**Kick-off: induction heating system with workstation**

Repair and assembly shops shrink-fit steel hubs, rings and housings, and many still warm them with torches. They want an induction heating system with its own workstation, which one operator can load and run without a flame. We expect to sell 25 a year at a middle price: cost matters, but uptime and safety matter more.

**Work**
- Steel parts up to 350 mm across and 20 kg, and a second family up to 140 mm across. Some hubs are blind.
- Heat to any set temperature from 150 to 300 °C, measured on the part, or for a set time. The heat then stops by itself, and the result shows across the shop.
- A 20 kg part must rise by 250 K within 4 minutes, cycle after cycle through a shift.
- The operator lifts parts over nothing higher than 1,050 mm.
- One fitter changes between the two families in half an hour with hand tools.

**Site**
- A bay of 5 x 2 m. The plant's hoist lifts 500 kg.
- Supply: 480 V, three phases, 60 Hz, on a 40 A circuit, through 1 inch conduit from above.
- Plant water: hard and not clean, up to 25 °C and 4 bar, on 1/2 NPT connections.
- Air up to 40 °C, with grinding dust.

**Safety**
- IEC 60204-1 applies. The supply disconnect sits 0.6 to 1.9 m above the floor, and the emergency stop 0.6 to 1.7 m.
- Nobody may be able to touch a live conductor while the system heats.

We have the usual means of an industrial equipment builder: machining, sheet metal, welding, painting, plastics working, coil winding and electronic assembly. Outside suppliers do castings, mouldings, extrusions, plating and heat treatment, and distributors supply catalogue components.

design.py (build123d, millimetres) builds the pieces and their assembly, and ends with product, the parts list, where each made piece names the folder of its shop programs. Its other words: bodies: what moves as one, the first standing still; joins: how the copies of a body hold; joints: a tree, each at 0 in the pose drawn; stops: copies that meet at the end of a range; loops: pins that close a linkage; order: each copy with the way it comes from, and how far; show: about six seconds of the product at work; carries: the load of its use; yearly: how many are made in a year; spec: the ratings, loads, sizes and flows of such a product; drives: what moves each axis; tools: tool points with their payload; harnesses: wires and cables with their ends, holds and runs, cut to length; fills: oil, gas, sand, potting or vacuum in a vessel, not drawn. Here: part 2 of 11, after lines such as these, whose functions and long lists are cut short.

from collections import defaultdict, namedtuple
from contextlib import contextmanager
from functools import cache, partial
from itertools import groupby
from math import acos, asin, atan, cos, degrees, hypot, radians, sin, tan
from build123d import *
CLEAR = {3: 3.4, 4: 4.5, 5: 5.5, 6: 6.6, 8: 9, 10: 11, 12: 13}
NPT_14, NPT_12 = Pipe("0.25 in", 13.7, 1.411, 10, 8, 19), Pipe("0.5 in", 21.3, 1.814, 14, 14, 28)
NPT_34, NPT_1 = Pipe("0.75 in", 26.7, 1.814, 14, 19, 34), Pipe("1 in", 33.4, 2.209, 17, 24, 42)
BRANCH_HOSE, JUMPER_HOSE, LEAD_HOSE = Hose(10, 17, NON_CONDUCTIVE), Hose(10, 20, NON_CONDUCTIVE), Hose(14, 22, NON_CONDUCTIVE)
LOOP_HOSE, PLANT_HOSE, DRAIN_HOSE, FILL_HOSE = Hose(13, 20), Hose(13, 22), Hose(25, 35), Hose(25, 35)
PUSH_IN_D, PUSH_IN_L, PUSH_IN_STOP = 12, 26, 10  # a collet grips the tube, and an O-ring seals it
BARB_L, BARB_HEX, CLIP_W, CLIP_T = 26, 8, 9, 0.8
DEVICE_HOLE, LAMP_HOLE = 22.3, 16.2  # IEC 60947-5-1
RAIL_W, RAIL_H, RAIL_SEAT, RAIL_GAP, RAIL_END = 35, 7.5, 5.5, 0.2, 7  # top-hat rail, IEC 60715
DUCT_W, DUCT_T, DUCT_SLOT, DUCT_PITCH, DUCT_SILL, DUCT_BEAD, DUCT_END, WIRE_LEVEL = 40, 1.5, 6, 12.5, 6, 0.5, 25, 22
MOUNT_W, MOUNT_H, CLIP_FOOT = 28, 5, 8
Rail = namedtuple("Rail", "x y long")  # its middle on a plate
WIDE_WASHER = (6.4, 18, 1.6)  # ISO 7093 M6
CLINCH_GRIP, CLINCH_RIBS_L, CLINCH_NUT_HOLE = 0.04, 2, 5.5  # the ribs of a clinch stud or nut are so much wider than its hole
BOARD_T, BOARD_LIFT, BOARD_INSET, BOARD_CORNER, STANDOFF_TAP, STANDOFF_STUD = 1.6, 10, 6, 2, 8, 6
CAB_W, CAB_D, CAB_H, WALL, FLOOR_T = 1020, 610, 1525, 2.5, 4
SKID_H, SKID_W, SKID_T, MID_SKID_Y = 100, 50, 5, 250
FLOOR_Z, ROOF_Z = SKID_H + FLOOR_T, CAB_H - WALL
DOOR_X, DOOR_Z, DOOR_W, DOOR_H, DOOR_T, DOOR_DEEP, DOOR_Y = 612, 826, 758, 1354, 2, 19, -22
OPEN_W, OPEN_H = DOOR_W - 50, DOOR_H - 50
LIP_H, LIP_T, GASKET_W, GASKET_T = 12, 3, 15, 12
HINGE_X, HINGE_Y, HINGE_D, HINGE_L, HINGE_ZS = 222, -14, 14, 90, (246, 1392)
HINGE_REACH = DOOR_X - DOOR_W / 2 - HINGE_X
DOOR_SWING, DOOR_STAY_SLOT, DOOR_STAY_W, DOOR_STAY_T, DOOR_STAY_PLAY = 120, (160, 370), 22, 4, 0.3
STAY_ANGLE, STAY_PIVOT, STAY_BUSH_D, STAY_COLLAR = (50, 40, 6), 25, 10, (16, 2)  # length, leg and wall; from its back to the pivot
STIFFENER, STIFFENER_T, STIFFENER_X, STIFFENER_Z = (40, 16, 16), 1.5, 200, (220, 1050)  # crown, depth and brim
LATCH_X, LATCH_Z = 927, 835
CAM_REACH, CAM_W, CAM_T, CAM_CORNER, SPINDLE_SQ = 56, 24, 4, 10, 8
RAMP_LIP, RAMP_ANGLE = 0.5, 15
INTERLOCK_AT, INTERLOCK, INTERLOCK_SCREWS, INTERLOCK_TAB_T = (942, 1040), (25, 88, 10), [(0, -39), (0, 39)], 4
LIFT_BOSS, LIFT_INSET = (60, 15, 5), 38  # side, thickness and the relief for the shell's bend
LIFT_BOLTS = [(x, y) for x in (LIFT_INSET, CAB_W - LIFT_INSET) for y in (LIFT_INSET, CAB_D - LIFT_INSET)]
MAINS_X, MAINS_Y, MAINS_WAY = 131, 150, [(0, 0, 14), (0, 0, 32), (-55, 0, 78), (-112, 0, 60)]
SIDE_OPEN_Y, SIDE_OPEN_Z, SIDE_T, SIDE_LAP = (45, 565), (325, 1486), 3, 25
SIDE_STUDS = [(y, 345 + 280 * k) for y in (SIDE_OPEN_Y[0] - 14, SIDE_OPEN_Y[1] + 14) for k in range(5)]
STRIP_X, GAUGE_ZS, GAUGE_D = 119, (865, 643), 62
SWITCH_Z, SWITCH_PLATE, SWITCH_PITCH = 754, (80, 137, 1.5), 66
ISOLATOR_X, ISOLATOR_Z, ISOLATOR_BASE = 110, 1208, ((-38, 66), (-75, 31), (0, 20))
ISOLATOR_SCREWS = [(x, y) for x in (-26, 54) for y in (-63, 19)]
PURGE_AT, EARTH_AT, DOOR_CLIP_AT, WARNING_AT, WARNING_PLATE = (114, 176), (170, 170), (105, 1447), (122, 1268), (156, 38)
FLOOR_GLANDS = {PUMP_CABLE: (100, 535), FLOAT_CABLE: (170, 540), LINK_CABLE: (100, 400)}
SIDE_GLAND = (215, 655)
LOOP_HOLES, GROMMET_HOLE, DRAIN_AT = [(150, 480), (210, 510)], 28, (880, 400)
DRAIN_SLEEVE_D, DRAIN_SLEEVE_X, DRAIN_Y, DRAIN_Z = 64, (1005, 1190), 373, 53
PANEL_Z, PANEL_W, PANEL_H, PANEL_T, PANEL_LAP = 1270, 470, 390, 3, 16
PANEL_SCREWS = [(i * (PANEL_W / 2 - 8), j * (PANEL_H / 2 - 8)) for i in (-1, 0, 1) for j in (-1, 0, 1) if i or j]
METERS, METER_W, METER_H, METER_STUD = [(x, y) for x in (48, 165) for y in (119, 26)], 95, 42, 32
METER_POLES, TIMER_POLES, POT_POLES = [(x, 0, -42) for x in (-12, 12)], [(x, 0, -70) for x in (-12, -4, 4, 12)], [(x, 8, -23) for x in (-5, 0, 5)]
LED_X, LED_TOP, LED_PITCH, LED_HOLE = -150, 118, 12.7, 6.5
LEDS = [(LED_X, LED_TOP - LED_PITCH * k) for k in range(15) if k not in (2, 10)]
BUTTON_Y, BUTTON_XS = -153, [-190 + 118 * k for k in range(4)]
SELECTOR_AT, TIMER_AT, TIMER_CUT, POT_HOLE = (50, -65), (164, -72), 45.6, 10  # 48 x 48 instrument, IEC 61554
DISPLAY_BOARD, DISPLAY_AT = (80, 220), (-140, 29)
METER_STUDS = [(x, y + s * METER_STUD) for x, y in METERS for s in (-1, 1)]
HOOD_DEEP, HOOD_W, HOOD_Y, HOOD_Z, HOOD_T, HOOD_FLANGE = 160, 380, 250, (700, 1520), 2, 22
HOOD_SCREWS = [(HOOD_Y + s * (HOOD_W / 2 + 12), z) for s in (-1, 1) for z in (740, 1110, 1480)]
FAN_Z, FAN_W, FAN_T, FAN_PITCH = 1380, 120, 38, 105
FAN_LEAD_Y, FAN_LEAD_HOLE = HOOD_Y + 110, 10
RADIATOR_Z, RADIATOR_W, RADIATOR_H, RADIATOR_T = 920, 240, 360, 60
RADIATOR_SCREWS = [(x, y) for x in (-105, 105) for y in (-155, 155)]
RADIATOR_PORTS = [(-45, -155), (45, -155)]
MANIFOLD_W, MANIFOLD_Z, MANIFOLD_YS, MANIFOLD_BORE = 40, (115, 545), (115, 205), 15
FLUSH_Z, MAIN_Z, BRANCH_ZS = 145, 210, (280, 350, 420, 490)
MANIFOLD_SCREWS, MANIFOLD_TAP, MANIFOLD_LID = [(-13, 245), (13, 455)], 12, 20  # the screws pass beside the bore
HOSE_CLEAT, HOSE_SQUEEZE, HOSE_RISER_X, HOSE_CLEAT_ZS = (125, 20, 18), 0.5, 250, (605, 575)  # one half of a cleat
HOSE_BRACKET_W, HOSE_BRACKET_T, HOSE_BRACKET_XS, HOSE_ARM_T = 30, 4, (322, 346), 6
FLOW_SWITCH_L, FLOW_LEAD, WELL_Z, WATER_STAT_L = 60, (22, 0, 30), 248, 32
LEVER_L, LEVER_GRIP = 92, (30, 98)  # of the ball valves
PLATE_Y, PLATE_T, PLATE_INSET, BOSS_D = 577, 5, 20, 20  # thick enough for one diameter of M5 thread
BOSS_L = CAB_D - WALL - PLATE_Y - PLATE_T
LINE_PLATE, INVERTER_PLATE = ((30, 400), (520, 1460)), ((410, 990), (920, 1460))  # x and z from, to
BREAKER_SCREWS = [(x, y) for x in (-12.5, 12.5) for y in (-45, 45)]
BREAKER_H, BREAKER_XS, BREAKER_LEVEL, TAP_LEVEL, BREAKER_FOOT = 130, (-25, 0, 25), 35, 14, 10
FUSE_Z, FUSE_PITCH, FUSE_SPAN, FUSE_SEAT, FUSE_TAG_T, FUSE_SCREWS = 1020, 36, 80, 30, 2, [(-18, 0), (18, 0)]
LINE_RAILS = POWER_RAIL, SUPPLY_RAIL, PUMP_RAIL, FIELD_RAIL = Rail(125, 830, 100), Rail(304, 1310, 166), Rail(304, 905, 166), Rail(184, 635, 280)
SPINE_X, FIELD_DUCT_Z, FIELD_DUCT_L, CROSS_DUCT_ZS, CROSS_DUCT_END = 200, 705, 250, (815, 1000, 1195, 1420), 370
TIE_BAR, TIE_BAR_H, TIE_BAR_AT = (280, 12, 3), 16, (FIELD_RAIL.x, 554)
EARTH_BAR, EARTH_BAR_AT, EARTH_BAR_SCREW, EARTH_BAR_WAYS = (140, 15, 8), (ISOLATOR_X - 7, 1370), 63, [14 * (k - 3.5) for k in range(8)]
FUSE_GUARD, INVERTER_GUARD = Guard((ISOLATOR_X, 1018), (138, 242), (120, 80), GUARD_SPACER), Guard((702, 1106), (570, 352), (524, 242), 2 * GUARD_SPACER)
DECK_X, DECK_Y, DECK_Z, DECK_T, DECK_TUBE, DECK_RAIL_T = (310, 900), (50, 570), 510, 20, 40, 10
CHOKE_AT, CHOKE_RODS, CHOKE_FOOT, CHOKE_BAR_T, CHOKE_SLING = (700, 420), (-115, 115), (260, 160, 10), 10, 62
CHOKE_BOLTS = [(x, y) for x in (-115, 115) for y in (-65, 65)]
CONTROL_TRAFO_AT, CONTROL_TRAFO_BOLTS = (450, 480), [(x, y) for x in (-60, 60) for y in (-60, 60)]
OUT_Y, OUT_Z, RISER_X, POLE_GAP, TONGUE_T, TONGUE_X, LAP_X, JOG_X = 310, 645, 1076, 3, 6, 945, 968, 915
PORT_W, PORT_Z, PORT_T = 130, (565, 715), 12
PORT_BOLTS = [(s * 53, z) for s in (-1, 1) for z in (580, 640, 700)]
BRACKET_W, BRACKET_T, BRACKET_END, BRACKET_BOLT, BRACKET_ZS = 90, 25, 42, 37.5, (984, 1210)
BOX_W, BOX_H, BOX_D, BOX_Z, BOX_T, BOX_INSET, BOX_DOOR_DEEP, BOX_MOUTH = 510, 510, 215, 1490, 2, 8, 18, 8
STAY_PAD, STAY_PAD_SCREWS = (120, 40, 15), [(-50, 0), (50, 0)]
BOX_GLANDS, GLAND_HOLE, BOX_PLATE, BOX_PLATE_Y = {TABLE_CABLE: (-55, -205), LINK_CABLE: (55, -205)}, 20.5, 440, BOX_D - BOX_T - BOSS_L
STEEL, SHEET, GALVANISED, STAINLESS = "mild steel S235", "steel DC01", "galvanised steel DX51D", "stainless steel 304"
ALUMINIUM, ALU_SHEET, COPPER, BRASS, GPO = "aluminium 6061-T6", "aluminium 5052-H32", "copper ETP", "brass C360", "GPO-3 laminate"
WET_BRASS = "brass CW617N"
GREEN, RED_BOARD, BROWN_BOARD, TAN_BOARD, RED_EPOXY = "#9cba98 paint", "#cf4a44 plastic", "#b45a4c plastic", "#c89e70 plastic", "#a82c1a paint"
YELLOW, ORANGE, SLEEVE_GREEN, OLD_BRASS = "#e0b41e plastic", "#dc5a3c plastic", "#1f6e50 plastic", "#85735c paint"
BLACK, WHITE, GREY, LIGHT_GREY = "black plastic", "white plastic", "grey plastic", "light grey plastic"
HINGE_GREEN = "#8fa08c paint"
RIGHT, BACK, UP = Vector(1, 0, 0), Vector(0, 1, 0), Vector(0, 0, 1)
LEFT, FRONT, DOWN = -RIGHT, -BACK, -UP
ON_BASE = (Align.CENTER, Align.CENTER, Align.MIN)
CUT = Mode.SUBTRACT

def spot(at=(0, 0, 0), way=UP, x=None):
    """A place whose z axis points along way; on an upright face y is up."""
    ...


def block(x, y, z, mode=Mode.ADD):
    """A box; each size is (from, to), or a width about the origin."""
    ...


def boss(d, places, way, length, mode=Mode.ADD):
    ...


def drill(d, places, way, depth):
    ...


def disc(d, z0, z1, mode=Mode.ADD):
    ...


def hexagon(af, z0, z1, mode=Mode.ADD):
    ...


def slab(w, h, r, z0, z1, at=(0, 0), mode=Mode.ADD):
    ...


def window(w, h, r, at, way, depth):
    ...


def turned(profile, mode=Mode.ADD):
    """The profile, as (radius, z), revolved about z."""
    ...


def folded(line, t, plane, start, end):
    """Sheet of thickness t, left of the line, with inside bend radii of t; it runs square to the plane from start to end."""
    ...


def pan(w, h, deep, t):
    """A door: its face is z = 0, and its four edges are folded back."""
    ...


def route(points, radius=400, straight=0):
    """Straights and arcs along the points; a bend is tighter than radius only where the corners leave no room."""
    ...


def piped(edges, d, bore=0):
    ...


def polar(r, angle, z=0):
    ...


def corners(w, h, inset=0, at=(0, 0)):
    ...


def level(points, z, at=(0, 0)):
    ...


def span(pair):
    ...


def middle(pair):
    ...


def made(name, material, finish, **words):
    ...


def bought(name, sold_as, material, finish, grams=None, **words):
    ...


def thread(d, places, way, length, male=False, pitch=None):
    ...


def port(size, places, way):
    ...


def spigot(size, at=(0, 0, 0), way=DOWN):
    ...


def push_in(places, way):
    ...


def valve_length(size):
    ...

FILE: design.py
def make_ball_valve_body(size):
    length, ball = valve_length(size), size.bore + 8
    with BuildPart() as body:
        disc(size.d, -size.grip, 0)
        hexagon(size.body, 0, length)
        disc(size.body + 8, 12, length - size.grip - 4)
        boss(15, [(0, 0, size.body)], RIGHT, size.body - 3)
        disc(size.bore, -size.grip, length, CUT)
        disc(size.d, length - size.grip - 1, length, CUT)
        with Locations((0, 0, size.body)):
            Sphere(ball / 2 + 0.1, mode=CUT)
        drill(8.2, [(0, 0, size.body)], RIGHT, size.body)
    return body.part


def ball_and_stem(size):
    """Shut: the bore, and so the handle, stands across the pipe."""
    with Locations(spot((0, 0, size.body), BACK)):
        Sphere(size.bore / 2 + 4)
    boss(8, [(0, 0, size.body)], RIGHT, size.body + 6)
    drill(size.bore, [(0, -size.body, size.body)], BACK, 2 * size.body)


def make_ball_valve_lever(size):
    with BuildPart() as lever:
        ball_and_stem(size)
        block((size.body - 2.5, size.body + 0.5), (-9, LEVER_L), (size.body - 8, size.body + 8))
        with BuildSketch(Plane(spot((size.body - 1, LEVER_GRIP[0], size.body), BACK))):  # the vinyl grip
            RectangleRounded(9, 20, 4)
        extrude(amount=span(LEVER_GRIP))
    return lever.part


def make_valve_wings(size):
    with BuildPart() as wings:
        ball_and_stem(size)
        block((size.body - 2.5, size.body + 5), 2 * size.body - 4, (size.body - 5, size.body + 5))
    return wings.part


def make_hose(points, size):
    with BuildPart() as hose:
        piped(route(points, straight=STEM_L if size is LEAD_HOSE else BARB_L), size.d, size.bore)
    return hose.part


# ---------------------------------------------------------------- panel devices: the panel's face is z = 0
def make_device_bezel():
    with BuildPart() as bezel:
        turned([(0, -14), (11, -14), (11, 0), (16.5, 0), (16.5, 8), (15, 11), (12.2, 11), (12.2, 2), (0, 2)])
    return bezel.part


CONTACT_POLES = level(corners(16, 28), -45)  # two for each contact


def make_device_contacts():
    with BuildPart() as contacts:
        disc(29, -7, 0)
        block(30, 40, (-45, -7))
        disc(22, -13, 0, CUT)
        drill(5, CONTACT_POLES, UP, 6)
    return contacts.part


def make_device_cap(kind):
    with BuildPart() as cap:
        if kind == "button":
            turned([(0, 6), (12, 6), (12, 15), (10.5, 16.5), (0, 16.5)])
        elif kind == "mushroom":
            turned([(0, 6), (12, 6), (12, 28), (20, 30), (20, 38), (14, 43), (0, 45)])
        else:
            disc(24, 2, 13)
            slab(9, 32, 4, 11.5, 29, at=(0, -2))
    return cap.part


# ---------------------------------------------------------------- on a mounting plate, whose face is z = 0
Device = namedtuple("Device", "name sold_as grams wide high deep nose shoulder poles front finish level", defaults=(None, LIGHT_GREY, WIRE_LEVEL))
MAIN_CONTACTOR = Device("Main contactor", "contactor 3-pole 65 A with precharge resistors and mirror contact, coil 24 V DC", 950, 75, 120, 130, 70, 95, 5, "armature", "#5a5e62 plastic", 55)
PUMP_BREAKER = Device("Pump breaker", "motor breaker 3-pole 1.6 to 2.5 A, twin clamps for 2 x 6 mm2", 280, 45, 90, 82, 45, 58, 3, "knob")
PUMP_CONTACTOR = Device("Pump contactor", "contactor 3-pole 9 A with mirror contact, coil 24 V DC", 290, 45, 58, 80, 35, 58, 5, "armature", "#5a5e62 plastic")
CONTROL_BREAKER = Device("Control breaker", "circuit breaker 2-pole C4 480 V", 240, 36, 85, 75, 45, 52, 2, "lever")
CONTROL_SUPPLY = Device("Control supply", "rail power supply 24 V 5 A 120 W", 600, 40, 125, 120, 110, 108, 3, "vents", "#9ea6b0 plastic")
SAFETY_RELAY = Device("Safety relay", "safety relay 24 V, two channels, monitored reset with feedback loop, two outputs", 350, 45, 100, 122, 80, 102, 6, "lamps", YELLOW)
LEAK_MONITOR = Device("Leakage monitor", "insulation monitor for unearthed circuits to 1000 V 30 kHz, trips at 10 kohm, 24 V", 170, 22.5, 90, 82, 45, 58, 4, "lamps")
RELAY = Device("Relay", "relay 24 V 8 A on its socket", 60, 16, 78, 70, 30, 42, 3, "lamps", "#2c62a8 plastic")
CONTROLLER = Device("Controller", "PLC module 24 V 14 in 10 out, with analogue input", 420, 110, 100, 82, 70, 62, 16, "lamps", "#4c565e plastic")
TERMINAL = Device("Terminal", "rail terminal 4 mm2 32 A", 9, 6.2, 48, 48, 24, 40, 1)
EARTH_TERMINAL = TERMINAL._replace(name="Earth terminal", sold_as="rail earth terminal 4 mm2", finish="#a8c030 plastic")
TERMINAL_STRIP = TERMINAL._replace(name="Terminal strip", sold_as="rail terminal 4 mm2 32 A, five latched together", grams=45, wide=5 * TERMINAL.wide + 4 * RAIL_GAP, poles=5, front="seams")
END_STOP = Device("End stop", "rail end stop 9.5", 8, 9.5, 48, 36, 20, 30, 0, finish=GREY)
PARTITION = Device("Partition", "rail partition plate 2", 5, 2, 64, 60, 64, 60, 0, finish="#e07820 plastic")


def entries(device, side):
    """Where wires enter the upper (1) or lower (-1) side."""
    return [(device.wide * ((k + 0.5) / device.poles - 0.5), side * device.high / 2, device.level) for k in range(device.poles)]


def make_rail_device(device):
    """Its lips take the flanges of a rail that runs along x."""
    back = RAIL_H - RAIL_SEAT
    with BuildPart() as body:
        block(device.wide, device.high, (back, device.shoulder))
        block(device.wide, device.nose, (back, device.deep))
        block(device.wide, RAIL_W - 3, (0, RAIL_H), CUT)
        block(device.wide, RAIL_W + 0.2, (RAIL_H - 1.2, RAIL_H), CUT)
        for side in (-1, 1) if device.poles else ():
            d = min(device.wide / device.poles - 1, 9)
            drill(d, entries(device, side), FRONT * side, 4)
            drill(0.7 * d, [(x, y - side * (d / 2 + 1), device.shoulder) for x, y, _ in entries(device, side)], DOWN, 4)  # over the clamping screws
        if device.front == "armature":
            block(device.wide / 2, 14, (device.deep - 4, device.deep), CUT)
            block(device.wide / 3, 8, (device.deep - 4, device.deep + 1))
        elif device.front == "knob":
            boss(26, [(5, 0, device.deep)], UP, 3)
            slab(7, 26, 3, device.deep, device.deep + 14, at=(5, 0))
            drill(9, [(-15, -12, device.deep)], DOWN, 2)  # sets the trip current
        elif device.front == "lever":
            block(device.wide - 8, 20, (device.deep - 3, device.deep), CUT)
            block(device.wide - 10, (-9, -3), (device.deep - 3, device.deep + 9))
        elif device.front == "vents":
            with Locations((0, 0, device.deep)), GridLocations(0, 7, 1, 11):
                Box(device.wide - 14, 3, 4, mode=CUT)
        elif device.front == "seams":
            with Locations((0, 0, device.deep)), GridLocations(device.wide / device.poles, 0, device.poles - 1, 1):
                Box(2 * RAIL_GAP, device.nose, 2, mode=CUT)
        elif device.front == "lamps":
            drill(2.5, [(x, device.nose / 3, device.deep) for x, *_ in entries(device, 1)], DOWN, 1)
    return body.part


def rail_screws(rails):
    return [(rail.x + s * (rail.long / 2 - RAIL_END), rail.y) for rail in rails for s in (-1, 1)]


def make_mounting_rail(long):
    with BuildPart() as rail:
        block(long, 27, (0, RAIL_H))
        block(long, RAIL_W, (RAIL_H - 1, RAIL_H))
        block(long, 25, (1, RAIL_H), CUT)
        drill(CLEAR[5], level(rail_screws([Rail(0, 0, long)]), 0), UP, 1)
    return rail.part


def duct_screws(ducts):
    """A duct is given by the two ends of its middle line."""
    lines = [(Vector(a), Vector(b)) for a, b in ducts]
    return [tuple(p + (q - p).normalized() * DUCT_END)[:2] for line in lines for p, q in (line, line[::-1])]


def make_wire_duct(long, passes):
    """passes: (x, side) where wires cross a wall; the fingers there are broken out."""
    slots = [long / 2 + DUCT_PITCH * k for k in range(-int(long / 2 / DUCT_PITCH) - 1, int(long / 2 / DUCT_PITCH) + 2)]
    with BuildPart() as duct:
        block((0, long), DUCT_W, (0, DUCT_W - DUCT_T))
        block((0, long), DUCT_W - 2 * DUCT_T, (DUCT_T, DUCT_W - 2 * DUCT_T), CUT)
        block((0, long), DUCT_W - 2 * (DUCT_T + DUCT_BEAD), (DUCT_T, DUCT_W), CUT)
        with Locations(*[(x, 0, DUCT_SILL) for x in slots if DUCT_SLOT < x < long - DUCT_SLOT]):
            Box(DUCT_SLOT, DUCT_W, DUCT_W, align=ON_BASE, mode=CUT)
        for x, side in passes:
            near = [slot for slot in slots if abs(slot - x) < 1.4 * DUCT_PITCH]
            block((near[0], near[-1]), (0, side * DUCT_W), (DUCT_SILL, DUCT_W), CUT)
        drill(CLEAR[5], level(duct_screws([((0, 0), (long, 0))]), 0), UP, DUCT_T)
    return duct.part


def make_duct_lid(long):
    rib, catch = DUCT_W / 2 - DUCT_T - DUCT_BEAD, DUCT_W - 2 * DUCT_T
    with BuildPart() as lid:
        block((0, long), DUCT_W, (DUCT_W - DUCT_T, DUCT_W))
        with BuildSketch(Plane.YZ):  # the ribs catch under the beads of the fingers
            Polygon((rib, DUCT_W), (rib - 1, DUCT_W), (rib - 1, catch - 2), (rib - 0.2, catch - 2), (rib + DUCT_BEAD, catch), (rib, catch), align=None)
            mirror(about=Plane.YZ)
        extrude(amount=long)
    return lid.part


TIE_BAR_SCREWS = [(s * (TIE_BAR[0] / 2 - CLIP_FOOT), 0) for s in (-1, 1)]


@bought("Tie bar", "strain relief bar 280 for cable ties", "steel", "zinc steel")
def make_tie_bar():
    (long, wide, thick), foot = TIE_BAR, TIE_BAR[0] / 2 - 2 * CLIP_FOOT
    with BuildPart() as bar:
        block(long, wide, (0, thick))
        block(2 * foot, wide, (0, TIE_BAR_H))
        block(2 * (foot - thick), wide, (0, TIE_BAR_H - thick), CUT)
        drill(CLEAR[5], level(TIE_BAR_SCREWS, 0), UP, thick)
    return bar.part


STUD_FLANGE = (16, 2)


@bought("Earth stud", "earthing weld stud M6 x 12 with a large flange", STEEL, "zinc steel", threads=thread(6, [(0, 0, STUD_FLANGE[1] + 1)], UP, 11, True))
def make_earth_stud():
    with BuildPart() as stud:
        disc(STUD_FLANGE[0], 0, STUD_FLANGE[1])
        disc(6, 0, STUD_FLANGE[1] + 12)
    return stud.part


@bought("Tie mount", "self-adhesive cable tie mount 28 x 28", "PA6", WHITE)
def make_tie_mount():
    with BuildPart() as mount:  # the cable lies along x
        slab(MOUNT_W, MOUNT_W, 3, 0, 1.5)
        block(12, 10, (0, MOUNT_H))
        block(5.5, 10, (1.5, MOUNT_H - 1.5), CUT)
    return mount.part


def circuit_board(size):
    slab(*size, BOARD_CORNER, 0, BOARD_T)
    drill(3.2, level(corners(*size, BOARD_INSET), 0), UP, BOARD_T)


# ================================================================ cabinet: body
@made("Skid", STEEL, GREEN)
def make_skid():
    with BuildPart() as skid:
        block(CAB_W, (0, SKID_W), (0, SKID_H))
        block(CAB_W, (SKID_T, SKID_W), (SKID_T, SKID_H - SKID_T), CUT)
    return skid.part


@made("Cabinet floor", STEEL, GREEN)
def make_cabinet_floor():
    with BuildPart() as floor:
        slab(CAB_W, CAB_D, 2 * WALL, 0, FLOOR_T, at=(CAB_W / 2, CAB_D / 2))
        drill(GROMMET_HOLE, level(LOOP_HOLES, 0), UP, FLOOR_T)
        drill(NPT_34.bore, level([DRAIN_AT], 0), UP, FLOOR_T)
        drill(GLAND_HOLE, level(FLOOR_GLANDS.values(), 0), UP, FLOOR_T)
        drill(CLEAR[8], level(CHOKE_BOLTS, 0, CHOKE_AT), UP, FLOOR_T)
        drill(6, level(CONTROL_TRAFO_BOLTS, 0, CONTROL_TRAFO_AT), UP, FLOOR_T)
    return floor.part


@made("Cabinet shell", SHEET, GREEN)
def make_cabinet_shell():
    with BuildPart() as shell:
        folded([(0, CAB_D - WALL), (0, 0), (CAB_W, 0), (CAB_W, CAB_D - WALL)], WALL, Plane.XY, FLOOR_Z, ROOF_Z)
        # front: the door's opening and the fittings of the fixed strip
        window(OPEN_W, OPEN_H, 2, (DOOR_X, 0, DOOR_Z), BACK, WALL)
        drill(GAUGE_D + 1, [(STRIP_X, 0, z) for z in GAUGE_ZS], BACK, WALL)
        drill(12.5, [(STRIP_X, 0, SWITCH_Z + s * SWITCH_PITCH / 2) for s in (-1, 1)], BACK, WALL)
        drill(20, [(ISOLATOR_X, 0, ISOLATOR_Z), (PURGE_AT[0], 0, PURGE_AT[1])], BACK, WALL)
        drill(CLEAR[5], [(ISOLATOR_X + x, 0, ISOLATOR_Z + z) for x, z in ISOLATOR_SCREWS], BACK, WALL)
        drill(CLEAR[4], [(DOOR_CLIP_AT[0], 0, DOOR_CLIP_AT[1])], BACK, WALL)
        drill(6, [(EARTH_AT[0], 0, EARTH_AT[1])], BACK, WALL)
        # right: the opening for the non-magnetic panel round the output
        window(span(SIDE_OPEN_Y), span(SIDE_OPEN_Z), 5, (CAB_W, middle(SIDE_OPEN_Y), middle(SIDE_OPEN_Z)), LEFT, WALL)
        drill(6, [(CAB_W, y, z) for y, z in SIDE_STUDS], LEFT, WALL)
        # left: water ports and the air cooler
        drill(NPT_34.d + 2.3, [(0, y, FLUSH_Z) for y in MANIFOLD_YS], RIGHT, WALL)
        drill(CLEAR[6], [(0, y + off, z) for y in MANIFOLD_YS for off, z in MANIFOLD_SCREWS], RIGHT, WALL)
        drill(CLINCH_NUT_HOLE, [(0, y, z) for y, z in HOOD_SCREWS], RIGHT, WALL)
        drill(CLEAR[4], [(0, y, z) for y, z in corners(FAN_PITCH, FAN_PITCH, at=(HOOD_Y, FAN_Z))], RIGHT, WALL)
        drill(FAN_LEAD_HOLE, [(0, FAN_LEAD_Y, FAN_Z)], RIGHT, WALL)
        for k in range(-4, 5):
            window(90, 7, 3, (0, HOOD_Y, FAN_Z + 11 * k), RIGHT, WALL)
        window(RADIATOR_W - 30, RADIATOR_H - 110, 5, (0, HOOD_Y, RADIATOR_Z), RIGHT, WALL)
        drill(CLEAR[5], [(0, HOOD_Y + y, RADIATOR_Z + z) for y, z in RADIATOR_SCREWS], RIGHT, WALL)
        drill(24, [(0, HOOD_Y + y, RADIATOR_Z + z) for y, z in RADIATOR_PORTS], RIGHT, WALL)
    return shell.part


@made("Cabinet back", SHEET, GREEN)
def make_cabinet_back():
    with BuildPart() as back:
        block((0, CAB_W), (0, ROOF_Z - FLOOR_Z), (0, WALL))
    return back.part


@made("Cabinet roof", SHEET, GREEN)
def make_cabinet_roof():
    with BuildPart() as roof:
        slab(CAB_W, CAB_D, 2 * WALL, 0, WALL, at=(CAB_W / 2, CAB_D / 2))
        drill(CLEAR[12], level(LIFT_BOLTS, 0), UP, WALL)
        drill(NPT_1.d + 1.1, [(MAINS_X, MAINS_Y, 0)], UP, WALL)
    return roof.part


@made("Lifting boss", STEEL, GREEN)
def make_lifting_boss():
    (side, thick, relief), wall = LIFT_BOSS, WALL - LIFT_INSET
    with BuildPart() as lifting_boss:  # welded to both walls of its corner; it takes an M12 eye bolt in place of the blanking bolt
        block((wall, wall + side), (wall, wall + side), (0, thick))
        chamfer(lifting_boss.edges().filter_by(Axis.Z).sort_by_distance((wall, wall, 0))[0], relief)
        Hole(6)
    return lifting_boss.part


@made("Plate boss", STEEL, GREEN)
def make_plate_boss():
    with BuildPart() as plate_boss:
        disc(BOSS_D, 0, BOSS_L)
        disc(8, 0, BOSS_L, CUT)
    return plate_boss.part


@made("Lip upright", STEEL, GREEN)
def make_lip_upright():
    with BuildPart() as lip:
        Box(LIP_T, OPEN_H, LIP_H, align=ON_BASE)
    return lip.part


@made("Lip rail", STEEL, GREEN)
def make_lip_rail():
    with BuildPart() as lip:
        Box(OPEN_W + 2 * LIP_T, LIP_T, LIP_H, align=ON_BASE)
    return lip.part


@made("Purge boss", STEEL, GREEN)
def make_purge_boss():
    with BuildPart() as purge_boss:  # dry air inlet, 1/4 NPT
        turned([(NPT_14.d / 2, 0), (27.5, 0), (27.5, 4), (19, 4), (19, 20), (17, 22), (NPT_14.d / 2, 22)])
    return purge_boss.part


def weld_socket(size):
    """A half coupling, tapped right through."""
    r, long = size.body / 2 + 1, size.grip + 5
    turned([(size.d / 2, 0), (r, 0), (r, long - 1), (r - 1, long), (size.d / 2, long)])


@made("Drain socket", STEEL, GREEN)
def make_drain_socket():
    with BuildPart() as socket:  # leak water leaves the floor here
        weld_socket(NPT_34)
    return socket.part


@bought("Drain sleeve", "slit foam guard sleeve 64 for a 35 mm hose", "foam", SLEEVE_GREEN)
def make_drain_sleeve():
    with BuildPart() as sleeve:
        boss(DRAIN_SLEEVE_D, [(0, 0, DRAIN_SLEEVE_D / 2)], RIGHT, span(DRAIN_SLEEVE_X))
        drill(DRAIN_HOSE.d, [(0, 0, DRAIN_Z)], RIGHT, span(DRAIN_SLEEVE_X))
    return sleeve.part


@made("Side panel", ALU_SHEET, GREEN)
def make_side_panel():
    with BuildPart() as panel:
        slab(span(SIDE_OPEN_Y) + 2 * SIDE_LAP, span(SIDE_OPEN_Z) + SIDE_LAP, 5, -SIDE_T, 0, at=(middle(SIDE_OPEN_Y), middle(SIDE_OPEN_Z)))
        slab(PORT_W - 50, span(PORT_Z) - 10, 8, -SIDE_T, 0, at=(OUT_Y, middle(PORT_Z)), mode=CUT)
        brackets = [(s * BRACKET_BOLT, z) for s in (-1, 1) for z in BRACKET_ZS]
        drill(CLEAR[6], level(SIDE_STUDS, 0) + level(PORT_BOLTS + brackets, 0, (OUT_Y, 0)), DOWN, SIDE_T)
        drill(GLAND_HOLE, [(*SIDE_GLAND, 0)], DOWN, SIDE_T)
    return panel.part


@bought("Mains elbow", "liquid-tight conduit elbow 1 inch with a length of conduit and its four mains wires", "zinc", "#8d9394 paint", 420, threads=spigot(NPT_1))
def make_mains_elbow():
    with BuildPart() as elbow:
        disc(NPT_1.d, -NPT_1.grip, 0)
        hexagon(50, 0, 14)
        disc(26, -NPT_1.grip, 14, CUT)
        piped(route(MAINS_WAY, 60), 42, 26)
    return elbow.part


# ---------------------------------------------------------------- air cooler
@made("Cooler hood", ALU_SHEET, "aluminium")
def make_cooler_hood():
    half, rim = HOOD_W / 2, HOOD_W / 2 + HOOD_FLANGE
    with BuildPart() as hood:
        folded([(-HOOD_T, rim), (-HOOD_T, half), (-HOOD_DEEP, half), (-HOOD_DEEP, -half), (-HOOD_T, -half), (-HOOD_T, -rim)], HOOD_T, Plane.XY, HOOD_Z[0] + HOOD_T, HOOD_Z[1] - HOOD_T)
        drill(CLEAR[4], [(0, y - HOOD_Y, z) for y, z in HOOD_SCREWS], LEFT, HOOD_T)
    return hood.part


@made("Hood end", ALU_SHEET, "aluminium")
def make_hood_end():
    with BuildPart() as end:
        slab(HOOD_DEEP, HOOD_W, 2 * HOOD_T, 0, HOOD_T)
    return end.part


@bought("Air cooler core", "finned air-to-water core 240 x 360 x 60, 600 W", "copper", "copper", 3800,
        threads=thread(5, level(RADIATOR_SCREWS, 0), UP, 12) + port(NPT_14, level(RADIATOR_PORTS, 0), UP))
def make_air_cooler_core():
    with BuildPart() as core:
        for s in (-1, 1):
            block(RADIATOR_W, (s * RADIATOR_H / 2, s * (RADIATOR_H / 2 - 50)), (0, RADIATOR_T))
        with GridLocations(0, 12, 1, 21):
            Box(RADIATOR_W, 1, RADIATOR_T, align=ON_BASE)
        boss(16, level(RADIATOR_PORTS, 30), BACK, RADIATOR_H - 45)
        drill(12, level(RADIATOR_PORTS, 30, (0, -6)), BACK, RADIATOR_H - 38)
        drill(10, [(-50, 155, 30)], RIGHT, 100)
        drill(NPT_14.bore, level(RADIATOR_PORTS, 0), UP, 30)
        drill(NPT_14.d, level(RADIATOR_PORTS, 0), UP, NPT_14.grip + 1)
        drill(5, level(RADIATOR_SCREWS, 0), UP, 12)
    return core.part


FAN = "axial fan motor 120 x 38, 24 V 10 W, 3000 rpm"


@bought("Fan frame", FAN, "PBT-GF30", BLACK, 200, threads=thread(4, level(corners(FAN_PITCH, FAN_PITCH), 0), UP, 12))
def make_fan_frame():
    with BuildPart() as frame:
        slab(FAN_W, FAN_W, 6, 0, FAN_T)
        disc(FAN_W - 4, 0, FAN_T, CUT)
        block(FAN_W, 6, (FAN_T - 4, FAN_T))
        block(6, FAN_W, (FAN_T - 4, FAN_T))
        disc(48, FAN_T - 4, FAN_T)
        disc(36, 10, FAN_T)
        drill(4, level(corners(FAN_PITCH, FAN_PITCH), 0), UP, 12)
    return frame.part


@bought("Fan rotor", FAN, "PBT-GF30", BLACK, 90)
def make_fan_rotor():
    with BuildPart() as rotor:
        disc(48, 4, FAN_T - 5)
        with PolarLocations(38, 7), Locations(Location((0, 0, 18), (40, 0, 0))):
            Box(34, 24, 1.5)
        disc(36.2, 9.9, FAN_T, CUT)
    return rotor.part


# ================================================================ cabinet: door and instruments
@made("Door", SHEET, GREEN)
def make_door():
    with BuildPart() as door:
        pan(DOOR_W, DOOR_H, DOOR_DEEP, DOOR_T)
        slab(PANEL_W - 2 * PANEL_LAP, PANEL_H - 2 * PANEL_LAP, 5, -DOOR_T, 0, at=(0, PANEL_Z - DOOR_Z), mode=CUT)
        drill(CLINCH_NUT_HOLE, level(PANEL_SCREWS, 0, (0, PANEL_Z - DOOR_Z)), DOWN, DOOR_T)
        drill(3, level(INTERLOCK_SCREWS, 0, (INTERLOCK_AT[0] - DOOR_X, INTERLOCK_AT[1] - DOOR_Z)), DOWN, DOOR_T)
        drill(DEVICE_HOLE, [(LATCH_X - DOOR_X, LATCH_Z - DOOR_Z, 0)], DOWN, DOOR_T)
    return door.part


@made("Door stiffener", SHEET, GREEN)
def make_door_stiffener():
    crown, deep, brim = STIFFENER
    with BuildPart() as hat:  # spot welded inside the door
        folded([(-crown / 2 - brim, 0), (-crown / 2, 0), (-crown / 2, deep), (crown / 2, deep), (crown / 2, 0), (crown / 2 + brim, 0)], STIFFENER_T, Plane.XY, *STIFFENER_Z)
    return hat.part


HINGE_PIN_D, HINGE_EYE, KNUCKLE_L, HINGE_COLLAR = 8, 8.2, HINGE_L / 2 - 4, 1


def knuckle_outline(*foot):
    """A teardrop: the knuckle, drawn out to the two ends of the face that is welded."""
    with BuildSketch(mode=Mode.PRIVATE) as outline:
        Circle(HINGE_D / 2)
        ends = [Vector(p) for p in foot]
        tangents = [p.normalized().rotate(Axis.Z, s * degrees(acos(HINGE_D / 2 / p.length))) * (HINGE_D / 2) for s, p in zip((-1, 1), ends)]
        Polygon((0, 0), tangents[0], *ends, tangents[1], align=None)
    return outline.sketch


def hinge_base(outline):
    """The lower knuckle, with the pin's seat."""
    extrude(outline, KNUCKLE_L, dir=DOWN)
    disc(HINGE_PIN_D, -KNUCKLE_L, 0, CUT)


@made("Door hinge base", STEEL, HINGE_GREEN)
def make_door_hinge_base():
    with BuildPart() as base:
        hinge_base(knuckle_outline((4, -HINGE_Y), (-4, -HINGE_Y)))
    return base.part


@made("Box hinge base", STEEL, HINGE_GREEN)
def make_box_hinge_base():
    with BuildSketch() as outline:  # its arm passes behind the door's edge
        Circle(HINGE_D / 2)
        with Locations((0, 1)):
            Rectangle(HINGE_REACH + BOX_INSET, HINGE_D / 2 - 1, align=Align.MIN)
        fillet(outline.vertices().sort_by_distance((HINGE_D / 2, 1))[0], 7)
    with BuildPart() as base:
        hinge_base(outline.sketch)
    return base.part


@made("Hinge leaf", STEEL, HINGE_GREEN)
def make_hinge_leaf():
    with BuildPart() as leaf:
        disc(HINGE_D, 0, HINGE_COLLAR)
        extrude(Pos(0, 0, HINGE_COLLAR) * knuckle_outline((HINGE_REACH, -4), (HINGE_REACH, 0)), KNUCKLE_L - HINGE_COLLAR, dir=UP)
        disc(HINGE_EYE, 0, KNUCKLE_L, CUT)
    return leaf.part


@made("Hinge pin", "stainless steel 303", "stainless")
def make_hinge_pin():
    r, end, head = HINGE_PIN_D / 2 + 0.02, HINGE_L / 2, KNUCKLE_L + 0.2
    with BuildPart() as pin:
        turned([(0, -end), (r - 1, -end), (r, 3 - end), (r, head), (HINGE_D / 2, head), (HINGE_D / 2, head + 1), (HINGE_D / 4, end), (0, end)])
    return pin.part


def body_pivot(stay):
    """In plan: where the far end of the stay's slot lies when the door is wide open."""
    opened = stay.hinge + (stay.on_door - stay.hinge).rotate(Axis.Z, -DOOR_SWING)
    return opened + polar(DOOR_STAY_SLOT[1], degrees(asin((stay.body_y - opened.Y) / DOOR_STAY_SLOT[1])))


@made("Door stay", STEEL, "zinc steel")
def make_door_stay():
    eye, slot = STAY_BUSH_D + DOOR_STAY_PLAY, DOOR_STAY_SLOT
    with BuildPart() as bar:  # it ends the swing, so that the hinges needn't
        with BuildSketch():
            SlotCenterPoint((slot[1] / 2, 0), (slot[1], 0), DOOR_STAY_W)
            Circle(eye / 2, mode=CUT)
            with Locations((middle(slot), 0)):
                SlotOverall(span(slot) + STAY_BUSH_D, eye, mode=CUT)
        extrude(amount=DOOR_STAY_T)
    return bar.part


@made("Stay angle", STEEL, GREEN)
def make_stay_angle():
    long, leg, wall = STAY_ANGLE
    with BuildPart() as angle:  # one on each door, and one on the cabinet's sill
        block(long, (0, leg), (0, wall))
        block(long, (0, wall), (0, leg))
        drill(6, [(0, STAY_PIVOT, 0)], UP, wall)
    return angle.part


@made("Stay pad", STEEL, "zinc steel")
def make_stay_pad():
    with BuildPart() as pad:  # screwed to the floor of the control box
        Box(*STAY_PAD, align=ON_BASE)
        disc(6, 0, STAY_PAD[2], CUT)
        drill(5, level(STAY_PAD_SCREWS, 0), UP, STAY_PAD[2])
    return pad.part


STAY_BUSH_H = STAY_COLLAR[1] + DOOR_STAY_T + DOOR_STAY_PLAY


@made("Stay bush", BRASS, "brass")
def make_stay_bush():
    with BuildPart() as bush:
        disc(STAY_COLLAR[0], 0, STAY_COLLAR[1])
        disc(STAY_BUSH_D, 0, STAY_BUSH_H)
        Hole(WIDE_WASHER[0] / 2)
    return bush.part


def make_gasket(w, h, wide, thick):
    with BuildPart() as gasket:
        block(w + wide, h + wide, (-thick, 0))
        block(w - wide, h - wide, (-thick, 0), CUT)
    return gasket.part


LATCH = "quarter-turn lever handle for cabinets, 8 mm square spindle"
LATCH_GRIP = WALL - DOOR_Y  # from the door's face to the cam

@bought("Latch housing", LATCH, "zinc", "chrome", 90, threads=thread(22, [(0, 0, 0)], DOWN, 16, True, 1.5))
def make_latch_housing():
    with BuildPart() as housing:
        slab(32, 46, 6, 0, 10)
        chamfer(housing.edges().group_by(Axis.Z)[-1], 2)
        disc(22, -16, 0)
        disc(14.1, -16, 10, CUT)
    return housing.part


@bought("Latch handle", LATCH, "zinc", "chrome", 160, threads=thread(5, [(0, 0, -LATCH_GRIP - CAM_T)], UP, 12))
def make_latch_handle():
    with BuildPart() as handle:
        with BuildSketch(Plane.XY.offset(28)) as lever:
            Polygon((-13, 14), (-13, -30), (-6, -115), (6, -115), (13, -30), (13, 14), align=None)
            fillet(lever.vertices(), 5)
        extrude(amount=11)
        fillet(handle.edges().group_by(Axis.Z)[-1], 3)
        disc(24, 10, 28)
        disc(14, -LATCH_GRIP, 10)
        block(SPINDLE_SQ, SPINDLE_SQ, (-LATCH_GRIP - CAM_T, -LATCH_GRIP))
        disc(5, -LATCH_GRIP - CAM_T, 12 - LATCH_GRIP - CAM_T, CUT)
    return handle.part


RAMP_WAY = polar(1, 45)  # the corner that leads as the handle shuts
RAMP_EDGE = Vector(CAM_REACH - CAM_CORNER, CAM_W / 2 - CAM_CORNER, RAMP_LIP) + RAMP_WAY * CAM_CORNER


@made("Latch cam", STEEL, "zinc steel")
def make_latch_cam():
    with BuildPart() as cam:  # its ramp draws the door onto the gasket
        slab(CAM_REACH + CAM_W / 2, CAM_W, CAM_CORNER, 0, CAM_T, at=(CAM_REACH / 2 - CAM_W / 4, 0))
        split(bisect_by=Plane(RAMP_EDGE, z_dir=DOWN - RAMP_WAY * tan(radians(RAMP_ANGLE))))
        block(SPINDLE_SQ + 0.2, SPINDLE_SQ + 0.2, (0, CAM_T), CUT)
    return cam.part


@made("Interlock tab", STEEL, GREEN)
def make_interlock_tab():
    with BuildPart() as tab:
        slab(60, INTERLOCK[1] + 6, 4, -INTERLOCK_TAB_T, 0, at=(15, 0))
        drill(4, level(INTERLOCK_SCREWS, 0), DOWN, INTERLOCK_TAB_T)
    return tab.part


def interlock_half(m):
    slab(*INTERLOCK[:2], 3, 0, INTERLOCK[2] / 2)
    block(INTERLOCK[0], INTERLOCK[1] - 24, (0, INTERLOCK[2]))
    drill(CLEAR[m], level(INTERLOCK_SCREWS, 0), UP, INTERLOCK[2])


@bought("Door interlock", "coded magnetic safety switch 88 x 25, 24 V, 2 contacts", "PA6-GF30", "red plastic", 40)
def make_door_interlock():
    with BuildPart() as half:
        interlock_half(4)
    return half.part


@bought("Interlock magnet", "coded actuator magnet 88 x 25", "PA6-GF30", "red plastic", 45)
def make_interlock_magnet():
    with BuildPart() as half:
        interlock_half(3)
    return half.part


DISPLAY_STUDS = corners(*DISPLAY_BOARD, BOARD_INSET, DISPLAY_AT)


@made("Instrument plate", ALU_SHEET, "#242226 paint")
def make_instrument_plate():
    with BuildPart() as plate:
        with BuildSketch():
            RectangleRounded(PANEL_W, PANEL_H, 3)
            with Locations(*METERS):
                Rectangle(METER_W + 0.5, METER_H + 0.5, mode=CUT)
            with Locations(TIMER_AT):
                Rectangle(TIMER_CUT, TIMER_CUT, mode=CUT)
        extrude(amount=-PANEL_T)
        drill(CLEAR[4], level(PANEL_SCREWS, 0), DOWN, PANEL_T)
        drill(LED_HOLE, level(LEDS, 0), DOWN, PANEL_T)
        drill(3, level(METER_STUDS + DISPLAY_STUDS, 0), DOWN, PANEL_T)
        drill(DEVICE_HOLE, level([(x, BUTTON_Y) for x in BUTTON_XS[:3]] + [SELECTOR_AT], 0), DOWN, PANEL_T)
        drill(POT_HOLE, [(BUTTON_XS[3], BUTTON_Y, 0)], DOWN, PANEL_T)
    return plate.part


METER, NEEDLE_ROOT = "moving-coil panel meter 0 to 5 V, window mount 95 x 42", (-22, -16, -3)


@bought("Meter case", METER, "PC", WHITE, 140, threads=thread(4, METER_POLES, DOWN, 10, True))
def make_meter_case():
    with BuildPart() as case:
        block(METER_W + 9, 2 * METER_STUD + 12, (-PANEL_T - 3, -PANEL_T))
        block(METER_W, METER_H, (-18, 1))
        disc(40, -42, -18)
        boss(4, METER_POLES, DOWN, 10)
        block(METER_W - 3, METER_H - 3, (-3, 1), CUT)
        drill(3, [NEEDLE_ROOT], DOWN, 5)
        drill(CLEAR[3], [(0, s * METER_STUD, -PANEL_T) for s in (-1, 1)], DOWN, 3)
        with Locations((0, -42, -3)), PolarLocations(55, 11, 50, 88):
            Box(6, 0.8, 0.8, mode=CUT)
    return case.part


@bought("Meter needle", METER, "aluminium", "black paint", 0.2)
def make_meter_needle():
    with BuildPart() as needle:
        with Locations(Location(NEEDLE_ROOT, (0, 0, 130))):
            block((0, 24), 1, (0, 1))
        boss(3, [NEEDLE_ROOT], DOWN, 5)
    return needle.part


@bought("Meter glass", METER, "acrylic", "clear", 5)
def make_meter_glass():
    with BuildPart() as glass:
        block(METER_W, METER_H, (1, 2))
    return glass.part


@bought("Lamp lens", "press-fit light pipe 6.5 mm with domed lens", "PC", WHITE)
def make_lamp_lens():
    with BuildPart() as lens:
        turned([(0, -9), (LED_HOLE / 2 - 0.2, -9), (LED_HOLE / 2 + 0.04, -PANEL_T), (LED_HOLE / 2 + 0.04, 0), (5, 0), (5, 1.5), (2.5, 4), (0, 4.5)])
    return lens.part


@made("Display board", "FR4", "green plastic")
def make_display_board():
    with BuildPart() as board:  # 13 status and fault LEDs behind the lenses
        circuit_board(DISPLAY_BOARD)
    return board.part


TIMER = "digital heat timer 48 x 48, 24 V 3 W"


@bought("Timer", TIMER, "PC V0", "#a89a7c plastic", 120)
def make_timer():
    with BuildPart() as timer:
        slab(54, 54, 3, 0, 8)
        block(45, 45, (-70, 0))
        drill(4, TIMER_POLES, UP, 5)
        block(42, (2, 21), (7, 8), CUT)
        with Locations((0, -13, 8)), GridLocations(10, 0, 4, 1):
            Box(7, 9, 2)
    return timer.part


@bought("Timer display", TIMER, "acrylic", BLACK, 2)
def make_timer_display():
    with BuildPart() as display:
        block(42, (2, 21), (7, 8))
    return display.part


@bought("Timer clip", TIMER, "PC V0", BLACK, 6)
def make_timer_clip():
    with BuildPart() as clip:
        block(54, 54, (-PANEL_T - 10, -PANEL_T))
        block(45, 45, (-PANEL_T - 10, -PANEL_T), CUT)
    return clip.part


POT = "potentiometer 10k with skirted dial knob 48"


@bought("Power potentiometer", POT, "brass", "nickel", 30, threads=thread(9.5, [(0, 0, -PANEL_T)], UP, 8, True, 0.8))
def make_power_potentiometer():
    with BuildPart() as pot:
        disc(24, -PANEL_T - 20, -PANEL_T)
        disc(9.5, -PANEL_T, 8 - PANEL_T)
        disc(6.1, -12, 8, CUT)
    return pot.part


@bought("Power dial", POT, "aluminium", "aluminium", 14)
def make_power_dial():
    with BuildPart() as dial:
        turned([(0, -12), (3, -12), (3, 6), (10, 6), (10, 1), (24, 1), (24, 4), (17, 9), (0, 9)])
        with Locations((0, 0, 6)), PolarLocations(22, 11, -60, 330):
            Box(5, 0.8, 4, mode=CUT)
    return dial.part


@bought("Power knob", POT, "ABS", BLACK, 10)
def make_power_knob():
    with BuildPart() as knob:
        turned([(0, 9), (16, 9), (15, 24), (13, 26), (0, 26)])
        drill(5, [polar(17, a, 12) for a in range(0, 360, 45)], UP, 14)
    return knob.part


# ---------------------------------------------------------------- fittings of the fixed strip
ISOLATOR = "door-coupling rotary handle for a moulded-case breaker, lockable"
OPERATOR_Y = PLATE_Y - 110  # front of the breaker's rotary mechanism


@bought("Disconnect base", ISOLATOR, "PA6-GF30", "#6d6c70 plastic", 180, threads=thread(5, level(ISOLATOR_SCREWS, 0), UP, 12))
def make_disconnect_base():
    with BuildPart() as base:
        block(*ISOLATOR_BASE)
        fillet(base.edges().filter_by(Axis.Z), 5)
        chamfer(base.edges().group_by(Axis.Z)[-1], 3)
        disc(18.2, 0, 20, CUT)
        drill(5, level(ISOLATOR_SCREWS, 0), UP, 12)
    return base.part


@bought("Disconnect handle", ISOLATOR, "PA6-GF30", "#e0301e plastic", 90)
def make_disconnect_handle():
    with BuildPart() as handle:
        slab(30, 100, 12, 26, 62, at=(0, -22))
        fillet(handle.edges().group_by(Axis.Z)[-1], 5)
        turned([(0, 0), (9, 0), (9, 20), (29, 20), (27, 34), (0, 34)])
        slab(12, 66, 5, 60.5, 62, at=(0, -14), mode=CUT)  # the padlock slide
        block(SPINDLE_SQ, SPINDLE_SQ, (0, 25), CUT)
    return handle.part


@bought("Disconnect shaft", ISOLATOR, "steel", "zinc steel")
def make_disconnect_shaft():
    with BuildPart() as shaft:
        block(SPINDLE_SQ, SPINDLE_SQ, (-OPERATOR_Y - 25, 25))
    return shaft.part


GAUGE = "panel pressure gauge 63, 0 to 6 bar, threaded case"


@bought("Gauge case", GAUGE, "steel", "#3a3a3c paint", 120, threads=thread(GAUGE_D, [(0, 0, 0)], DOWN, 28, True, 1.5))
def make_gauge_case():
    with BuildPart() as case:
        turned([(0, -28), (GAUGE_D / 2, -28), (GAUGE_D / 2, 0), (35, 0), (33, 7), (28, 7), (28, 0), (0, 0)])
        push_in([(0, 0, -28)], DOWN)
        disc(2.5, -28 - PUSH_IN_L, -20, CUT)
        turned([(0, 0), (1.5, 0), (1.5, 2), (3, 2), (3, 4), (0, 4)])  # the pointer
        with Locations(Rotation(0, 0, 225)):
            block((-9, 21), 1.5, (3, 4))
    return case.part


@bought("Gauge dial", GAUGE, "aluminium", "white paint", 4)
def make_gauge_dial():
    with BuildPart() as dial:
        disc(56, 0, 2)
        Hole(1.5)
        with Locations((0, 0, 2)), PolarLocations(23, 13, -45, 292.5):
            Box(5, 0.8, 0.8, mode=CUT)
    return dial.part


PRESSURE_SWITCH = "differential water pressure switch 0.5 to 4 bar, 24 V, two set knobs, push-in ports 6"  # set to 1.4 bar
SWITCH_DEEP, SWITCH_PORTS = 50, [(x, y) for y in (35, -35) for x in (-22, 0)]


@bought("Pressure switch", PRESSURE_SWITCH, "brass", "nickel", 520, threads=thread(12, [(0, s * SWITCH_PITCH / 2, 0) for s in (-1, 1)], UP, 10, True, 1))
def make_pressure_switch():
    knobs = [(0, s * SWITCH_PITCH / 2, 0) for s in (-1, 1)]
    with BuildPart() as switch:
        slab(64, 110, 5, -SWITCH_DEEP, 0)
        boss(12, knobs, UP, 10)
        boss(10, knobs, UP, 20)
        push_in(level(SWITCH_PORTS, -SWITCH_DEEP), DOWN)
        drill(2.5, level(SWITCH_PORTS, 10 - SWITCH_DEEP), DOWN, PUSH_IN_L + 10)
        drill(4, [(-25, y, 10 - SWITCH_DEEP) for y in (35, -35)], RIGHT, 28)
    return switch.part


@made("Switch plate", ALU_SHEET, "#242226 paint")
def make_switch_plate():
    with BuildPart() as plate:
        slab(*SWITCH_PLATE[:2], 2, 0, SWITCH_PLATE[2])
        drill(12.5, [(0, s * SWITCH_PITCH / 2, 0) for s in (-1, 1)], UP, SWITCH_PLATE[2])
    return plate.part


@made("Manifold", WET_BRASS, "brass")
def make_manifold():
    with BuildPart() as manifold:
        block(MANIFOLD_W, MANIFOLD_W, MANIFOLD_Z)
        disc(MANIFOLD_BORE, MANIFOLD_Z[0], MANIFOLD_Z[1] - MANIFOLD_LID, CUT)
        disc(NPT_12.d, MANIFOLD_Z[0], MANIFOLD_Z[0] + NPT_12.grip + 1, CUT)
        disc(NPT_14.d, MANIFOLD_Z[1] - MANIFOLD_LID, MANIFOLD_Z[1], CUT)
        drill(NPT_14.d, [(MANIFOLD_W / 2, 0, z) for z in (WELL_Z, *BRANCH_ZS)], LEFT, MANIFOLD_W / 2)
        drill(NPT_12.d, [(MANIFOLD_W / 2, 0, MAIN_Z)], LEFT, NPT_12.grip + 2)
        drill(NPT_34.d, [(-MANIFOLD_W / 2, 0, FLUSH_Z)], RIGHT, NPT_34.grip + 3)
        drill(6, [(-MANIFOLD_W / 2, y, z) for y, z in MANIFOLD_SCREWS], RIGHT, MANIFOLD_TAP)
    return manifold.part


@bought("Water thermostat", "immersion thermostat 1/4 NPT, opens at 43 C, 24 V, with cable", "brass", "nickel", 70, threads=spigot(NPT_14))
def make_water_thermostat():
    with BuildPart() as thermostat:  # if the plant water fails, it stops the heat before the capacitors get water of 45 C
        turned([(0, -22), (3, -22), (3, -NPT_14.grip), (NPT_14.d / 2, -NPT_14.grip), (NPT_14.d / 2, 0), (8, 0), (8, WATER_STAT_L), (0, WATER_STAT_L)])
        hexagon(NPT_14.body, 0, BARB_HEX)
    return thermostat.part


@bought("Flow switch", "piston flow switch 1/4 NPT, male and female, adjustable 1 to 8 L/min, reed contact 24 V, with cable", "brass", "nickel", 210,
        threads=spigot(NPT_14) + port(NPT_14, [(0, 0, FLOW_SWITCH_L)], DOWN))
def make_flow_switch():
    with BuildPart() as switch:  # the pressure switch can't tell a blocked branch; set to 5 L/min for the coil and 3 for the capacitors
        slab(24, 24, 3, 0, FLOW_SWITCH_L)
        disc(NPT_14.d, -NPT_14.grip, 0)
        block((0, FLOW_LEAD[0]), 14, (10, FLOW_SWITCH_L - 10))
        disc(NPT_14.bore, -NPT_14.grip, FLOW_SWITCH_L, CUT)
        disc(NPT_14.d, FLOW_SWITCH_L - NPT_14.grip - 1, FLOW_SWITCH_L, CUT)
    return switch.part


HOSES_Y = middle(MANIFOLD_YS)  # between the feeds and the returns


@made("Hose cleat", "acetal (POM)", "#e6e0d2 plastic")
def make_hose_cleat():
    long, wide, high = HOSE_CLEAT
    with BuildPart() as half:  # two of these take a feed and its return
        block(wide, long, (0, high))
        drill(BRANCH_HOSE.d - HOSE_SQUEEZE, [(-wide / 2, y - HOSES_Y, 0) for y in MANIFOLD_YS], RIGHT, wide)
        disc(CLEAR[6], 0, high, CUT)
    return half.part


@made("Hose bracket", STAINLESS, "stainless")
def make_hose_bracket():
    x, half = HOSE_RISER_X - HOSE_BRACKET_T / 2, HOSE_BRACKET_W / 2
    with BuildPart() as bracket:
        folded([(x, HOSE_CLEAT_ZS[0] + half), (x, DECK_Z), (HOSE_BRACKET_XS[1] + half, DECK_Z)], HOSE_BRACKET_T, Plane.XZ, -half, half)
        drill(6, [(x, 0, z) for z in HOSE_CLEAT_ZS], RIGHT, HOSE_BRACKET_T)
        drill(CLEAR[5], [(at, 0, DECK_Z) for at in HOSE_BRACKET_XS], UP, HOSE_BRACKET_T)
    return bracket.part


@made("Hose arm", STEEL, GREEN)
def make_hose_arm():
    with BuildPart() as arm:
        block(HOSE_BRACKET_W, (DECK_Y[0] + DECK_TUBE, MANIFOLD_YS[1] + BRANCH_HOSE.d), (-HOSE_ARM_T, 0))
        drill(6, [(0, HOSES_Y, 0)], DOWN, HOSE_ARM_T)
    return arm.part


# ================================================================ cabinet: switchgear and inverter
def plate_bolts(plate):
    return corners(span(plate[0]), span(plate[1]), PLATE_INSET, (middle(plate[0]), middle(plate[1])))


def guard_posts(guard, z=0):
    return level(corners(*guard.posts), z, guard.at)


LINE_DUCTS = [((SPINE_X, FIELD_DUCT_Z + DUCT_W / 2), (SPINE_X, CROSS_DUCT_ZS[-1] + DUCT_W / 2)),
              tuple((FIELD_RAIL.x + s * FIELD_DUCT_L / 2, FIELD_DUCT_Z) for s in (-1, 1)),
              *(((SPINE_X + DUCT_W / 2, z), (CROSS_DUCT_END, z)) for z in CROSS_DUCT_ZS)]
EARTH_BAR_SCREWS = [(s * EARTH_BAR_SCREW, 0) for s in (-1, 1)]


@made("Line plate", GALVANISED, "zinc steel")
def make_line_plate():
    with BuildPart() as plate:
        block(*LINE_PLATE, (-PLATE_T, 0))
        drill(CLEAR[8], level(plate_bolts(LINE_PLATE), 0), DOWN, PLATE_T)
        drill(5, level(BREAKER_SCREWS, 0, (ISOLATOR_X, ISOLATOR_Z)) + level(FUSE_SCREWS, 0, (ISOLATOR_X, FUSE_Z)), DOWN, PLATE_T)
        drill(5, level(rail_screws(LINE_RAILS) + duct_screws(LINE_DUCTS), 0), DOWN, PLATE_T)
        drill(5, level(EARTH_BAR_SCREWS, 0, EARTH_BAR_AT) + level(TIE_BAR_SCREWS, 0, TIE_BAR_AT) + guard_posts(FUSE_GUARD), DOWN, PLATE_T)
    return plate.part


def breaker_poles(side, high=BREAKER_LEVEL):
    return [(x, side * BREAKER_H / 2, high) for x in BREAKER_XS]
